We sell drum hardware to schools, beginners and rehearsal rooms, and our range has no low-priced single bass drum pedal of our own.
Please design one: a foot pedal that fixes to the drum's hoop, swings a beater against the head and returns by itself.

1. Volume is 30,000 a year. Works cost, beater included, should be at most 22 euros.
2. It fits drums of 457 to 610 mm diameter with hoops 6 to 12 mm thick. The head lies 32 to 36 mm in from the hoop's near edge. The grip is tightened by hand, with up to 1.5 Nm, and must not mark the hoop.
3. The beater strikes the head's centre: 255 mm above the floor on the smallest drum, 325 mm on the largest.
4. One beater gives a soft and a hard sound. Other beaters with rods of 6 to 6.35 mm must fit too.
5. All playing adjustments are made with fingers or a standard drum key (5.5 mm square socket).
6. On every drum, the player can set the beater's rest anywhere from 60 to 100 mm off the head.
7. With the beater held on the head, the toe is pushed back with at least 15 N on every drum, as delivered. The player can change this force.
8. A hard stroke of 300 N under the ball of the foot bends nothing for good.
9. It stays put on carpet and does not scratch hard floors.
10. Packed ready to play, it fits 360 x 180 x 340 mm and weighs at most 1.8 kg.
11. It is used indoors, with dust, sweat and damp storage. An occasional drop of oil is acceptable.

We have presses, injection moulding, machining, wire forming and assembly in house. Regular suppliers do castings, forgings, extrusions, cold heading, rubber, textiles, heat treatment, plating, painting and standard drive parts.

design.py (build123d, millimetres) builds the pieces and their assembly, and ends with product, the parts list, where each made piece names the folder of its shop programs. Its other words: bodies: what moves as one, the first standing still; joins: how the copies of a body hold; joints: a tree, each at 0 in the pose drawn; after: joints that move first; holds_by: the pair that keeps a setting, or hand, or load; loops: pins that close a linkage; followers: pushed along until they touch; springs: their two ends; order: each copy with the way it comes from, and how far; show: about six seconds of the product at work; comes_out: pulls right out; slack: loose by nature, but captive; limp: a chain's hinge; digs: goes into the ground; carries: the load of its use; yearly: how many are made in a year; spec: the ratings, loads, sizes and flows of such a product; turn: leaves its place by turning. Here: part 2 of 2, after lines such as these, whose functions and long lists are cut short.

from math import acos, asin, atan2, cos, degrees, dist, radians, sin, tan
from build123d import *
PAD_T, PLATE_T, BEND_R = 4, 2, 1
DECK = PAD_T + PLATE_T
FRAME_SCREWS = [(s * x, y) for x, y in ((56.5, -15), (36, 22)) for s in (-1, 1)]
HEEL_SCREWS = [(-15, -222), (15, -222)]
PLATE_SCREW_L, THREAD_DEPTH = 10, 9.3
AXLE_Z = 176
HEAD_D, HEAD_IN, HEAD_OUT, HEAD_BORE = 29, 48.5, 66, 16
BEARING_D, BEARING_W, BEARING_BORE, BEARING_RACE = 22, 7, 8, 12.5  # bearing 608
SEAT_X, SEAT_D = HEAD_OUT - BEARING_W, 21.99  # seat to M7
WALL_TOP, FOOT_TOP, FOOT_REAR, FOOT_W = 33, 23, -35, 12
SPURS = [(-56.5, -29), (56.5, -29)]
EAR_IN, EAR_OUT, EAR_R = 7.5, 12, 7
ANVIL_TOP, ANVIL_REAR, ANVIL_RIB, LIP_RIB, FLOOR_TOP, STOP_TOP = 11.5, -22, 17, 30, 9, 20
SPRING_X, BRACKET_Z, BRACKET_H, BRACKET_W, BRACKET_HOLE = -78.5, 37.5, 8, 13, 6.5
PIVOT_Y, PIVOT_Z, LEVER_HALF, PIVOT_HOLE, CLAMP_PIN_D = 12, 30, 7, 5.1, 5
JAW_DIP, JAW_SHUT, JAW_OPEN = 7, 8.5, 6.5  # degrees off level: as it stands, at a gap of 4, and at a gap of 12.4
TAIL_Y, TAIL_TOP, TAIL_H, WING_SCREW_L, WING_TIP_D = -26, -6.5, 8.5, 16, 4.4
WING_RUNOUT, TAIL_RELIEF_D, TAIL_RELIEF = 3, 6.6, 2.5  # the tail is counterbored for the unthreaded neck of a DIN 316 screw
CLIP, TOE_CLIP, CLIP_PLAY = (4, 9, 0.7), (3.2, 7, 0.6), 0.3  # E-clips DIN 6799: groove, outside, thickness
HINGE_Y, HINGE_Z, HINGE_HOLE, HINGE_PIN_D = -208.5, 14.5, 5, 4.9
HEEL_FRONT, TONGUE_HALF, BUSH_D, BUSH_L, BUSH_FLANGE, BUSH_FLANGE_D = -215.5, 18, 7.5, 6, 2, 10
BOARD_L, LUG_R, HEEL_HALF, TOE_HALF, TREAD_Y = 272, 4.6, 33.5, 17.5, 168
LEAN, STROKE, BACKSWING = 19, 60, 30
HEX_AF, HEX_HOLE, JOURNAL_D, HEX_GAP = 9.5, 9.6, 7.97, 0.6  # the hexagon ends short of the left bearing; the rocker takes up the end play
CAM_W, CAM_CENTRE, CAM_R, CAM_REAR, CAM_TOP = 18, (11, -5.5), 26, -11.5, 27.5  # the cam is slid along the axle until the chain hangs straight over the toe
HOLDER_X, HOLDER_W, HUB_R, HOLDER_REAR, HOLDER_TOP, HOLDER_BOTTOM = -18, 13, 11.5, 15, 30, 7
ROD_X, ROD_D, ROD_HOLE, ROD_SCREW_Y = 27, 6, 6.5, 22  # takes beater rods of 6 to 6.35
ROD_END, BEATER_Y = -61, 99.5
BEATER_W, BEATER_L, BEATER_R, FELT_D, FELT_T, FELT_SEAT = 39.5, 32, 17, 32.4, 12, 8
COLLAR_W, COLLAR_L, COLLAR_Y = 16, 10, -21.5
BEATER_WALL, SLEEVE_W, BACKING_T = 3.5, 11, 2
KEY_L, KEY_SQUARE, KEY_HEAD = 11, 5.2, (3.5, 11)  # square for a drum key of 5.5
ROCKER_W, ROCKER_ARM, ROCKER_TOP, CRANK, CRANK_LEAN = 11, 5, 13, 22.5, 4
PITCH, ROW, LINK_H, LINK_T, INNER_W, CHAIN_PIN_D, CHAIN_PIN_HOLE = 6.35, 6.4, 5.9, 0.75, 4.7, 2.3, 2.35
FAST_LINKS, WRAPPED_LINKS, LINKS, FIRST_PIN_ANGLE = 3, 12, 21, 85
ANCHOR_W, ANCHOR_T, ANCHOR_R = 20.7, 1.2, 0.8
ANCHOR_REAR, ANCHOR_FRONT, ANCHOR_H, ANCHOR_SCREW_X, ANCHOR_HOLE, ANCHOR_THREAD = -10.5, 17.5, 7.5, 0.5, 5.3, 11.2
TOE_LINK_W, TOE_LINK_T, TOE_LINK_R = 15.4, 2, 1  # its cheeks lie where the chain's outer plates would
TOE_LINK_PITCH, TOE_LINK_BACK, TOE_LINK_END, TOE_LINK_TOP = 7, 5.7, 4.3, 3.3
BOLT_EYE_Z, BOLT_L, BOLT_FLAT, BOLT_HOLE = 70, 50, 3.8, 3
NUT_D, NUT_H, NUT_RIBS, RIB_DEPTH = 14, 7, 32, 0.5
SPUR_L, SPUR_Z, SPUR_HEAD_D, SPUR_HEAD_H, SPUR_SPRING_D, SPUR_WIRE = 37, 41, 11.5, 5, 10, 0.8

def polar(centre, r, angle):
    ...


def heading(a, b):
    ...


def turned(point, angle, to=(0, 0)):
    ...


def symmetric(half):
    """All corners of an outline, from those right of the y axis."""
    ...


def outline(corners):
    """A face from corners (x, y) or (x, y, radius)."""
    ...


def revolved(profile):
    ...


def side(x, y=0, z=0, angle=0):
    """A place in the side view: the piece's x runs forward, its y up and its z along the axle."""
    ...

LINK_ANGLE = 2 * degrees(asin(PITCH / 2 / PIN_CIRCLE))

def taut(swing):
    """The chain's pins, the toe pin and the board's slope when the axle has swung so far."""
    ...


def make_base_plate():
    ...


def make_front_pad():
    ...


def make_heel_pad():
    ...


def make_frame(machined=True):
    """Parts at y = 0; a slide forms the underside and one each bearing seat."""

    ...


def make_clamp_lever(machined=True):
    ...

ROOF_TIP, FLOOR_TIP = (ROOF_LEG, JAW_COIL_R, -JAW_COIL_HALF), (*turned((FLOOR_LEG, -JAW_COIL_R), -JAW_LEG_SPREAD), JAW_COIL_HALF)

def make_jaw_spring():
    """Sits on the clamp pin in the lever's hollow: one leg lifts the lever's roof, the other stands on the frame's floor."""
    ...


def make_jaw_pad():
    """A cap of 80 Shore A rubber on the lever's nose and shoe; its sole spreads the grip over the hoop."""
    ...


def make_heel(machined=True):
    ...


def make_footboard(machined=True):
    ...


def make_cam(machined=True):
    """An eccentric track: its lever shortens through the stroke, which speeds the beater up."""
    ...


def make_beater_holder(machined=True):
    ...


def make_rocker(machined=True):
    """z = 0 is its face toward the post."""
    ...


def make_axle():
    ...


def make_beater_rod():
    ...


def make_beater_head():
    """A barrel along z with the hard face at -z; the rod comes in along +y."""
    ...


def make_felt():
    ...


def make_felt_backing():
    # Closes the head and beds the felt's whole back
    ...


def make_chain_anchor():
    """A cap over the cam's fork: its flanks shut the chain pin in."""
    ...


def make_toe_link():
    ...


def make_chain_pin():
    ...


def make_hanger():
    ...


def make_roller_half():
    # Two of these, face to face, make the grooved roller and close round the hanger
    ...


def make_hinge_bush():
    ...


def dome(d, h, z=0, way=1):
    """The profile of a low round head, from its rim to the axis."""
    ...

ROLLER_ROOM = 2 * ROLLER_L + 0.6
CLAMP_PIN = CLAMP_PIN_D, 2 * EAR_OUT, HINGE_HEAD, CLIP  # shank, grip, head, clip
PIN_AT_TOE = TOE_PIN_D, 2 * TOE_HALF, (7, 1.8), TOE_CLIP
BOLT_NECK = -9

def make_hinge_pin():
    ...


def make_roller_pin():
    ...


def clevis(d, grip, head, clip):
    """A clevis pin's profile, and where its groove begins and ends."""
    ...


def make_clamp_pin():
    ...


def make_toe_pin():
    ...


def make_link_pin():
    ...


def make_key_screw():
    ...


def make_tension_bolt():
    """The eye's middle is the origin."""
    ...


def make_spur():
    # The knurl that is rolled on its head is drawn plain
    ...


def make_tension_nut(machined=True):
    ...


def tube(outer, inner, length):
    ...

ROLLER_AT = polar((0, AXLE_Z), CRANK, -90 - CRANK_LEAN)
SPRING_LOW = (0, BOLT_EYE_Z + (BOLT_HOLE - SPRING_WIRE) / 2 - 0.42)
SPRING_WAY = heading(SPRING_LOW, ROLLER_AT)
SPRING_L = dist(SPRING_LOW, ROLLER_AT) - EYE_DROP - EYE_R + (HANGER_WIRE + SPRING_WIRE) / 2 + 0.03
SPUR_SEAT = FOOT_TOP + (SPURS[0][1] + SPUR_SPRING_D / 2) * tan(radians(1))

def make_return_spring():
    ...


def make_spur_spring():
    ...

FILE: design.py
# Bought parts
def link_plate(height):
    with BuildSketch(mode=Mode.PRIVATE) as plate:
        with Locations((0, 0), (PITCH, 0)):
            Circle(height / 2)
        Rectangle(PITCH, height - 1.8, align=(Align.MIN, Align.CENTER))
    return plate.sketch

def make_inner_link():
    with BuildPart() as link:
        for z in (-INNER_W / 2, INNER_W / 2 - LINK_T):
            extrude(Pos(0, 0, z) * link_plate(LINK_H), LINK_T)
        with Locations((0, 0), (PITCH, 0)):
            Cylinder(1.65, INNER_W)
            Cylinder(CHAIN_PIN_D / 2 + 0.03, INNER_W, mode=Mode.SUBTRACT)
    return link.part


def make_outer_link():
    outer = (ROW + INNER_W) / 2 + 0.1
    with BuildPart() as link:
        for z, t in ((-outer - LINK_T, LINK_T), (-LINK_T, 2 * LINK_T), (outer, LINK_T)):
            extrude(Pos(0, 0, z) * link_plate(LINK_H - 0.7), t)
        with Locations((0, 0), (PITCH, 0)):
            Cylinder(CHAIN_PIN_D / 2, 14.3)
    return link.part


def make_plate_screw():
    with BuildPart() as screw:
        add(revolved([(0, -PLATE_SCREW_L), (1.9, -PLATE_SCREW_L), (2.5, 0.6 - PLATE_SCREW_L), (2.5, 0), *dome(9.5, 2.75)]))
        with BuildSketch(Plane.XY.offset(1)):
            RegularPolygon(1.5, 6, major_radius=False)
        extrude(amount=2, mode=Mode.SUBTRACT)
    return screw.part


def make_axle_nut():
    with BuildPart() as nut:
        with BuildSketch():
            RegularPolygon(5, 6, major_radius=False)
        extrude(amount=7)
        add(revolved([(3, 0), (5, 0), (5.8, 0.6), (5.8, 4.6), (4.7, 5.2), (4.7, 6.3), (4, 7), (3, 7)]), mode=Mode.INTERSECT)
    return nut.part


def make_wing_screw():
    with BuildPart() as screw:
        add(revolved([(0, -WING_SCREW_L), (WING_TIP_D / 2, -WING_SCREW_L), (3, 0.8 - WING_SCREW_L), (3, 0), (5.5, 0), (4.3, 6.5), (0, 6.5)]))
        with BuildSketch(Plane.XZ):
            add(outline(symmetric([(4, 0.5), (13.5, 5.5, 3), (13.5, 13, 3.5), (7, 13, 2.5), (3, 5.5)])))
        extrude(amount=1.2, both=True)
    return screw.part


def make_clip(groove, outside, t):
    with BuildPart() as clip:
        add(tube(outside, groove, t))
        Box(0.82 * groove, outside, t, align=(Align.CENTER, Align.MAX, Align.MIN), mode=Mode.SUBTRACT)
    return clip.part


def make_bearing_outer_ring():
    """With its two shields."""
    race, rim = BEARING_RACE / 2 + 0.05, BEARING_D / 2
    face = [(race, 0.3), (rim - 2.6, 0.3), (rim - 2.3, 0.7), (rim - 1.5, 0.7), (rim - 1.4, 0), (rim, 0)]
    return revolved(face + [(r, BEARING_W - z) for r, z in reversed(face)])


PINS, TOE, SLOPE = taut(0)
WING_TIP = TAIL_Y, (ANVIL_TOP - PIVOT_Z + (TAIL_Y + WING_TIP_D / 2) * sin(radians(JAW_DIP))) / cos(radians(JAW_DIP)) + 0.03  # on the anvil, from the lever's pivot

if __name__ == "__main__":
    axle = side(0, 0, AXLE_Z, LEAN)
    holder = axle * Pos(0, 0, HOLDER_X)
    beater = holder * Pos(ROD_X, BEATER_Y) * Rot(0, 90, 0)
    rocker = side(-HEAD_OUT - 1, 0, AXLE_Z, -CRANK_LEAN)
    roller = side(SPRING_X, *ROLLER_AT, SPRING_WAY - 90)
    board = Pos(0, HINGE_Y, HINGE_Z) * Rot(SLOPE, 0, 0)
    lever = side(0, PIVOT_Y, PIVOT_Z, -JAW_DIP)
    clamp_pin, toe_pin = side(-EAR_OUT, PIVOT_Y, PIVOT_Z) * Rot(0, 180, 0), side(TOE_HALF, *TOE)
    from_rear, from_top, flipped = Rot(0, -90, 0), Rot(-90, 0, 0), Rot(180, 0, 0)
    links = [(*a, heading(a, b)) for a, b in zip(PINS, PINS[1:])]
    key_screw, plate_screw, bush, half, nut, spur, spur_spring = make_key_screw(), make_plate_screw(), make_hinge_bush(), make_roller_half(), make_tension_nut(), make_spur(), make_spur_spring()
    inner_link, outer_link = make_inner_link(), make_outer_link()
    inner_ring, outer_ring = tube(BEARING_RACE, BEARING_BORE, BEARING_W), make_bearing_outer_ring()
    assembly = Compound(children=[
        Pos(0, 0, PAD_T) * make_base_plate(),  # Base plate-1
        Pos() * make_front_pad(),  # Front pad-1
        Pos() * make_heel_pad(),  # Heel pad-1
        Pos() * make_frame(),  # Frame-1
        Pos(0, 0, DECK) * make_heel(),  # Heel-1
        *[Pos(x, y, PAD_T) * flipped * plate_screw for x, y in FRAME_SCREWS + HEEL_SCREWS],  # Plate screw, thread lock
        *[Pos(0, HINGE_Y, HINGE_Z) * Rot(0, s * 90, 0) * Pos(0, 0, TONGUE_HALF - 0.08) * bush for s in (-1, 1)],  # Hinge bush
        board * make_footboard(),  # Footboard-1
        side(HEEL_HALF, HINGE_Y, HINGE_Z) * make_hinge_pin(),  # Hinge pin-1
        toe_pin * make_toe_pin(),  # Toe pin-1
        toe_pin * Pos(0, 0, clevis(*PIN_AT_TOE)[1]) * make_clip(*TOE_CLIP),  # Toe clip-1
        Pos(0, *TOE) * Rot(heading(TOE, PINS[-1]), 0, 0) * Rot(0, 180, 0) * Pos(0, 0, -TOE_LINK_BACK) * make_toe_link(),  # Toe link-1
        *[side(x, 0, AXLE_Z) * outer_ring for x in (-HEAD_OUT, SEAT_X)],  # Bearing outer ring
        *[side(x, 0, AXLE_Z) * inner_ring for x in (-HEAD_OUT, SEAT_X)],  # Bearing inner ring
        axle * Rot(0, 0, 30) * make_axle(),  # Axle-1
        axle * Pos(0, 0, HEAD_OUT) * make_axle_nut(),  # Axle nut-1
        axle * make_cam(),  # Cam-1
        Pos(0, 0, AXLE_Z) * Rot(LEAN, 0, 0) * Pos(0, 0, CAM_TOP + ANCHOR_T) * Rot(0, 180, 0) * make_chain_anchor(),  # Chain anchor-1
        holder * make_beater_holder(),  # Beater holder-1
        holder * Pos(ROD_X, ROD_END) * from_top * make_beater_rod(),  # Beater rod-1
        beater * make_beater_head(),  # Beater head-1
        beater * Pos(0, 0, FELT_SEAT - BACKING_T) * make_felt_backing(),  # Felt backing-1
        beater * Pos(0, 0, FELT_SEAT) * make_felt(),  # Felt-1
        rocker * make_rocker(),  # Rocker-1
        axle * Pos(-HEX_AF / 2 - KEY_L, 0) * from_rear * key_screw,  # Key screw-1
        holder * Pos(-HEX_AF / 2 - KEY_L, 0) * from_rear * key_screw,  # Key screw-2
        holder * Pos(ROD_X - ROD_D / 2 - KEY_L, ROD_SCREW_Y) * from_rear * key_screw,  # Key screw-3
        axle * Pos(ANCHOR_SCREW_X, CAM_TOP + ANCHOR_T) * from_top * key_screw,  # Key screw-4
        rocker * Pos(0, JOURNAL_D / 2 + KEY_L, -ROCKER_W / 2) * from_top * key_screw,  # Key screw-5
        *[side(x, *link) * inner_link for link in links[::2] for x in (-ROW / 2, ROW / 2)],  # Inner link
        *[side(0, *link) * outer_link for link in links[1::2]],  # Outer link
        side(0, *PINS[0]) * make_chain_pin(),  # Chain pin-1
        side(TOE_LINK_W / 2, *PINS[-1]) * make_link_pin(),  # Link pin-1
        rocker * Pos(0, -CRANK, -ROCKER_ARM - ROLLER_ROOM) * flipped * make_roller_pin(),  # Roller pin-1
        *[roller * turn * half for turn in (Pos(), flipped)],  # Roller half
        roller * make_hanger(),  # Hanger-1
        Pos(SPRING_X, *SPRING_LOW) * Rot(SPRING_WAY - 90, 0, 0) * make_return_spring(),  # Return spring-1
        Pos(SPRING_X, 0, BOLT_EYE_Z) * make_tension_bolt(),  # Tension bolt-1
        *[Pos(SPRING_X, 0, z) * nut for z in (BRACKET_Z + BRACKET_H, BRACKET_Z - NUT_H)],  # Tension nut
        *[Pos(x, y, SPUR_Z) * spur for x, y in SPURS],  # Spur
        *[Pos(x, y, SPUR_SEAT) * spur_spring for x, y in SPURS],  # Spur spring
        lever * make_clamp_lever(),  # Clamp lever-1
        lever * make_jaw_pad(),  # Jaw pad-1
        lever * make_jaw_spring(),  # Jaw spring-1
        clamp_pin * make_clamp_pin(),  # Clamp pin-1
        clamp_pin * Pos(0, 0, clevis(*CLAMP_PIN)[1]) * make_clip(*CLIP),  # Clip-1
        lever * Pos(WING_TIP) * from_top * Pos(0, 0, WING_SCREW_L) * make_wing_screw(),  # Wing screw-1
    ])


CAST, BLACK = "aluminium A380", "black paint"
MADE = {
    "Base plate": ("steel DC01", BLACK), "Front pad": ("rubber", "black rubber"), "Heel pad": ("rubber", "black rubber"),
    "Frame": (CAST, BLACK), "Heel": (CAST, BLACK), "Footboard": (CAST, "brushed aluminium"), "Cam": (CAST, BLACK),
    "Beater holder": (CAST, BLACK), "Rocker": (CAST, BLACK), "Clamp lever": (CAST, BLACK),
    "Axle": ("free-cutting steel 11SMnPb30", "chrome"), "Beater rod": ("steel C45", "chrome"), "Beater head": ("ABS", "black plastic"), "Felt": ("felt", "white felt"),
    "Felt backing": ("ABS", "black plastic"), "Jaw pad": ("rubber", "black rubber"), "Chain anchor": ("steel DC01", "chrome"), "Toe link": ("steel DC01", "blackened steel"),
    "Hinge bush": ("acetal (POM)", "black plastic"), "Roller half": ("acetal (POM)", "black plastic"),
    "Tension nut": ("zinc", "chrome"), "Hanger": ("spring steel", "nickel"), "Return spring": ("spring steel", "nickel"), "Spur spring": ("spring steel", "nickel"),
    "Jaw spring": ("spring steel", "nickel"),
    **{name: ("cold-heading steel C10C", "chrome") for name in ("Hinge pin", "Roller pin", "Tension bolt", "Spur")},
    **{name: ("bolt steel 23MnB4", "chrome") for name in ("Clamp pin", "Toe pin", "Key screw")},
    "Chain pin": ("steel C45", "steel"), "Link pin": ("case-hardening steel 16MnCr5", "steel"),
}
pieces = {name: {"folder": name.lower().replace(" ", "_"), "material": material, "finish": finish} for name, (material, finish) in MADE.items()}
pieces["Footboard"]["inside"] = BLACK
pieces["Hinge pin"]["set"] = pieces["Roller pin"]["set"] = pieces["Link pin"]["set"] = True
CHAIN = {"bought": "roller chain 25-2, 21 links", "material": "steel C45", "finish": "blackened steel"}
pieces |= {
    "Inner link": CHAIN, "Outer link": CHAIN,
    "Bearing outer ring": {"bought": "BEARING 608"}, "Bearing inner ring": {"bought": "BEARING 608"},
    "Axle nut": {"bought": "ISO7040 M6"}, "Plate screw, thread lock": {"bought": "ISO7380 M5x10"}, "Clip": {"bought": "DIN6799 4"}, "Toe clip": {"bought": "DIN6799 3.2"},
    "Wing screw": {"bought": "wing screw M6x16, DIN 316 American form", "material": "mild steel S235", "finish": "zinc steel",
                   "threads": [{"male": True, "d": 6, "pitch": 1, "from": [0, 0, -WING_RUNOUT], "to": [0, 0, -WING_SCREW_L]}]},
}


def tapped(d, pitch, start, end, male=False):
    return {"male": male, "d": d, "pitch": pitch, "from": list(start), "to": list(end)}

THREADS = {
    "Key screw": [tapped(5, 0.8, (0, 0, -0.8), (0, 0, -KEY_L), True)],
    "Spur": [tapped(6, 1, (0, 0, -1), (0, 0, 4 - SPUR_L), True)],
    "Tension bolt": [tapped(6, 1, (0, 0, BOLT_NECK - 1), (0, 0, -BOLT_L), True)],
    "Tension nut": [tapped(6, 1, (0, 0, 0), (0, 0, NUT_H))],
    "Frame": [tapped(6, 1, (x, y, DECK), (x, y, FOOT_TOP)) for x, y in SPURS] + [tapped(5, 0.8, (x, y, DECK), (x, y, DECK + THREAD_DEPTH)) for x, y in FRAME_SCREWS],
    "Cam": [tapped(5, 0.8, (CAM_REAR, 0, 0), (-HEX_HOLE / 2, 0, 0)), tapped(5, 0.8, (ANCHOR_SCREW_X, CAM_TOP, 0), (ANCHOR_SCREW_X, CAM_TOP - ANCHOR_THREAD, 0))],
    "Beater holder": [tapped(5, 0.8, (-HUB_R, 0, 0), (-HEX_HOLE / 2, 0, 0)), tapped(5, 0.8, (HOLDER_REAR, ROD_SCREW_Y, 0), (ROD_X - ROD_HOLE / 2, ROD_SCREW_Y, 0))],
    "Rocker": [tapped(5, 0.8, (0, ROCKER_TOP, -ROCKER_W / 2), (0, BEARING_BORE / 2, -ROCKER_W / 2))],
}
for name, threads in THREADS.items():
    pieces[name]["threads"] = threads


def copies(name, *numbers):
    return [f"{name}-{n}" for n in numbers]


def chain(start, end):
    """The copies of the links from start to before end, counted from the anchor."""
    return [c for i in range(start, end) for c in (copies("Outer link", i // 2 + 1) if i % 2 else copies("Inner link", i + 1, i + 2))]


UNWINDING = range(FAST_LINKS, LINKS)


def pose(swing):
    """The joints of the taut chain and the hanger, when the axle has swung so far."""
    bend = lambda p, i: (heading(p[i], p[i + 1]) - heading(p[i - 1], p[i]) + 180) % 360 - 180
    roller = polar((0, AXLE_Z), CRANK, -90 - CRANK_LEAN - swing)
    return {"beater swing": swing, "hanger": swing + heading(SPRING_LOW, roller) - SPRING_WAY, **{f"chain pin {i}": bend(taut(swing)[0], i) - bend(PINS, i) for i in UNWINDING}}


X, Z = [1, 0, 0], [0, 0, 1]
LEFT, DOWNWARD = [-1, 0, 0], [0, 0, -1]
ROD_WAY = [0, *turned((0, 1), LEAN)]
FROM_REAR, TO_DRUM = ([0, *turned((s, 0), LEAN)] for s in (-1, 1))
WING_WAY = [0, *turned((0, 1), -JAW_DIP)]
TIGHTER, SLACKER = 7, 8  # the tension bolt's travel: to the end of its thread, and until the spring is just taut
BEAT = [*range(10, 60, 10), *range(40, -1, -10)]
OVERSHOOT = [*range(-5, -BACKSWING, -5), *range(-BACKSWING, 15, 5), 5, 0]
SPRING_TOP = polar(SPRING_LOW, SPRING_L, SPRING_WAY)
ON_FLOOR, ON_ROOF = ([tip[2], *turned(tip[:2], -JAW_DIP, (PIVOT_Y, PIVOT_Z))] for tip in (FLOOR_TIP, ROOF_TIP))


def put(names, way=Z, travel=30):
    return {"put": [names] if isinstance(names, str) else names, "from": way, "travel": travel}


product = {
    "name": "Bass drum pedal", "yearly": 30000, "pieces": pieces,
    "bodies": {
        "frame": ["Frame-1"],
        "footboard": ["Footboard-1", "Hinge pin-1", "Toe pin-1", "Toe clip-1"],
        "axle": ["Axle-1", "Axle nut-1", "Cam-1", "Chain anchor-1", "Chain pin-1", *copies("Bearing inner ring", 1, 2), *copies("Key screw", 1, 4),
                 *chain(0, FAST_LINKS)],  # the links that never leave the cam count with it
        "holder": ["Beater holder-1", *copies("Key screw", 2, 3)],
        **{f"link {i}": chain(i, i + 1) for i in UNWINDING},
        "toe link": ["Toe link-1", "Link pin-1"],
        "beater": ["Beater rod-1", "Beater head-1", "Felt backing-1", "Felt-1"],
        "rocker": ["Rocker-1", "Key screw-5", "Roller pin-1"], "roller": copies("Roller half", 1, 2), "hanger": ["Hanger-1"],
        "bolt": ["Tension bolt-1"], "upper nut": ["Tension nut-1"], "lower nut": ["Tension nut-2"],
        "lever": ["Clamp lever-1", "Jaw pad-1"], "wing screw": ["Wing screw-1"], "left spur": ["Spur-1"], "right spur": ["Spur-2"],
    },
    "joins": [["Front pad-1", "Base plate-1", "glue"], ["Heel pad-1", "Base plate-1", "glue"], ["Jaw pad-1", "Clamp lever-1", "glue"],
              ["Beater head-1", "Beater rod-1", "overmould"], ["Felt backing-1", "Beater head-1", "glue"], ["Felt-1", "Felt backing-1", "glue"],
              *[[c, "Frame-1", "press"] for c in copies("Bearing outer ring", 1, 2)], *[[c, "Heel-1", "press"] for c in copies("Hinge bush", 1, 2)],
              ["Hinge pin-1", "Footboard-1", "stake"], ["Roller pin-1", "Rocker-1", "stake"],
              ["Clip-1", "Clamp pin-1", "snap"], ["Toe clip-1", "Toe pin-1", "snap"], ["Link pin-1", "Toe link-1", "stake"]],
    "joints": [
        # A drumhead ends the stroke 27 to 36 from this rest, and up to 30 more from one that is set back; with no drum the footboard lands on the clamp just past STROKE
        {"name": "beater swing", "type": "hinge", "on": "frame", "moves": "axle", "at": [0, 0, AXLE_Z], "axis": LEFT, "range": [-BACKSWING, STROKE]},
        {"name": "pedal", "type": "hinge", "on": "frame", "moves": "footboard", "at": [0, HINGE_Y, HINGE_Z], "axis": LEFT, "range": [SLOPE - taut(swing)[2] for swing in (-BACKSWING, STROKE)]},
        # All pins of the chain are alike; the first free one and the last have only the range that they use
        *[{"name": f"chain pin {i}", "type": "hinge", "on": f"link {i - 1}" if i > FAST_LINKS else "axle", "moves": f"link {i}", "at": [0, *PINS[i]], "axis": X,
           **({"range": [-90, 90], "limp": True} if i > FAST_LINKS else {"range": [0, LINK_ANGLE]})} for i in UNWINDING],
        {"name": "chain end", "type": "hinge", "on": f"link {LINKS - 1}", "moves": "toe link", "at": [0, *PINS[-1]], "axis": X, "range": [-10, 10]},
        # The cam slides likewise when its screw is slack, but the chain gives it its place
        {"name": "holder", "type": "slide", "on": "axle", "moves": "holder", "at": [HOLDER_X, 0, AXLE_Z], "axis": X,
         "range": [HOLDER_W / 2 - HEAD_IN - HOLDER_X + 0.5, -(ANCHOR_W + HOLDER_W) / 2 - HOLDER_X], "holds_by": ["Key screw-2", "Axle-1"]},
        # As it stands the beater strikes 4 above the centre of an 18 inch drum, and 60 higher the centre of a 24; it is lowered by more than 4 only for stowing, as its tail meets the toe from 30 down
        {"name": "beater", "type": "turn-slide", "comes_out": True, "on": "holder", "moves": "beater", "at": [HOLDER_X, *turned((ROD_X, 0), LEAN, (0, AXLE_Z))], "axis": ROD_WAY,
         "range": {"slide": [HOLDER_TOP - BEATER_Y - COLLAR_Y, HOLDER_TOP - ROD_END], "turn": [-180, 180]}, "holds_by": ["Key screw-3", "Beater rod-1"]},
        # The rocker locks at any angle and it is the axle that is turned; this is the range in use
        {"name": "rest angle", "type": "hinge", "on": "axle", "moves": "rocker", "at": [0, 0, AXLE_Z], "axis": X, "range": [-BACKSWING, 10], "holds_by": ["Key screw-5", "Axle-1"]},
        {"name": "roller", "type": "hinge", "on": "rocker", "moves": "roller", "at": [SPRING_X, *ROLLER_AT], "axis": X},
        # The hanger lies loose in the roller's groove, and the spring pulls it into line
        {"name": "hanger", "type": "hinge", "on": "rocker", "moves": "hanger", "at": [SPRING_X, *ROLLER_AT], "axis": X, "slack": True, "range": [pose(swing)["hanger"] for swing in (-BACKSWING, STROKE)]},
        {"name": "tension", "type": "slide", "on": "frame", "moves": "bolt", "at": [SPRING_X, 0, BOLT_EYE_Z], "axis": Z, "range": [-TIGHTER, SLACKER],
         "after": {"upper nut": 360 * TIGHTER, "lower nut": -360 * SLACKER}, "holds_by": ["Tension nut-2", "Frame-1"]},
        {"name": "upper nut", "type": "screw", "on": "bolt", "moves": "upper nut", "at": [SPRING_X, 0, BRACKET_Z], "axis": Z, "pitch": 1, "range": [0, 360 * TIGHTER]},
        {"name": "lower nut", "type": "screw", "comes_out": True, "on": "bolt", "moves": "lower nut", "at": [SPRING_X, 0, BRACKET_Z], "axis": Z, "pitch": 1,
         "range": [360 * (BOLT_EYE_Z - BOLT_L - BRACKET_Z - 0.5), 0]},
        {"name": "jaw", "type": "hinge", "on": "frame", "moves": "lever", "at": [0, PIVOT_Y, PIVOT_Z], "axis": X, "range": [JAW_DIP - JAW_SHUT, JAW_DIP + JAW_OPEN]},
        {"name": "wing screw", "type": "screw", "comes_out": True, "on": "lever", "moves": "wing screw", "at": [0, *turned(WING_TIP, -JAW_DIP, (PIVOT_Y, PIVOT_Z))],
         "axis": [-v for v in WING_WAY], "pitch": 1, "range": [-5600, 260]},
        # The spurs run from clear of the floor to 4 into the carpet; they also unscrew right out
        *[{"name": name, "type": "screw", "on": "frame", "moves": name, "at": [x, y, SPUR_Z], "axis": DOWNWARD, "pitch": 1, "range": [0, 2880]} for name, (x, y) in zip(("left spur", "right spur"), SPURS)],
    ],
    "loops": [{"between": ["toe link", "footboard"], "at": [0, *TOE], "axis": X}],
    "followers": [{"joint": "jaw", "between": ["Wing screw-1", "Frame-1"], "toward": 1}],
    "springs": [{"copy": "Return spring-1", "from": ["bolt", [SPRING_X, *SPRING_LOW]], "to": ["hanger", [SPRING_X, *SPRING_TOP]]},
                {"copy": "Jaw spring-1", "from": ["frame", ON_FLOOR], "to": ["lever", ON_ROOF]},
                *[{"copy": f"Spur spring-{n}", "from": ["frame", [x, y, SPUR_SEAT]], "to": [name, [x, y, SPUR_Z]]} for n, name, (x, y) in zip((1, 2), ("left spur", "right spur"), SPURS)]],
    "order": [
        {"put": ["Frame-1"]},
        {"group": "lever", "steps": [{"put": ["Clamp lever-1"]}, put("Jaw pad-1", [0, *turned((1, 0), -JAW_DIP)])]},
        put("Jaw spring-1"), put("@lever", Z, 40), put("Clamp pin-1", LEFT), put("Clip-1", Z, 10), put("Wing screw-1", WING_WAY),
        put(copies("Spur spring", 1, 2)), put(copies("Spur", 1, 2), Z, 40),
        put("Base plate-1", DOWNWARD), put(copies("Plate screw, thread lock", 1, 2, 3, 4), DOWNWARD),
        put(["Bearing outer ring-1", "Bearing inner ring-1"], LEFT, 15),
        put("Cam-1", Z, 80), put("Beater holder-1", Z, 80), put("Axle-1", X, 150),
        put(["Bearing outer ring-2", "Bearing inner ring-2"], X, 20), put("Axle nut-1", X, 15), put(copies("Key screw", 1, 2), FROM_REAR),
        {"group": "rocker", "steps": [{"put": ["Rocker-1"]}, put("Roller half-1", LEFT), put("Hanger-1", LEFT), put("Roller half-2", LEFT), put("Roller pin-1", LEFT)]},
        put("@rocker", LEFT), put("Key screw-5", [0, *turned((0, 1), -CRANK_LEAN)]),
        {"group": "footboard", "steps": [{"put": ["Heel-1"]}, put("Hinge bush-1", LEFT), put("Hinge bush-2", X), put("Footboard-1"), put("Hinge pin-1", X, 75)]},
        put("@footboard", [0, -1, 0.2], 120), put(copies("Plate screw, thread lock", 5, 6), DOWNWARD), put(["Front pad-1", "Heel pad-1"], DOWNWARD),
        {"group": "chain", "steps": [{"put": chain(0, LINKS)}, put("Toe link-1", DOWNWARD), put("Link pin-1", X, 25)]},
        put("@chain", TO_DRUM, 50), put("Chain pin-1", X, 25), put("Chain anchor-1", ROD_WAY), put("Key screw-4", ROD_WAY), put("Toe pin-1", X, 45), put("Toe clip-1", Z, 10),
        put("Tension nut-1", LEFT), put("Tension bolt-1", Z, 50), put("Tension nut-2", DOWNWARD, 15), put("Return spring-1", LEFT),
        {"group": "beater", "steps": [{"put": ["Beater rod-1"]}, put("Beater head-1", ROD_WAY, 40), put("Felt backing-1", TO_DRUM), put("Felt-1", TO_DRUM)]},
        put("@beater", ROD_WAY, 110), put("Key screw-3", FROM_REAR),
    ],
    "show": [{"move": pose(swing), "seconds": step, "steady": True} for step, swings in ((0.25, BEAT), (0.12, BEAT), (0.07, BEAT * 2 + OVERSHOOT)) for swing in swings],
    "digs": ["Spur-2", "Spur-1"],
    "carries": [{"on": ["Footboard-1"], "newtons": 300}],
    "spec": {"size": [318, 161, 302], "grams": 1500, "work": [{"drive": "pedal", "by": "foot", "out": "beater swing", "travel": 75}],  # from a rest that is set back by 15 or more, with no drum
             "loads": [{"joint": "wing screw", "newton_metres": 1.5}, {"on": "Felt-1", "newtons": 75, "way": FROM_REAR}]},
}
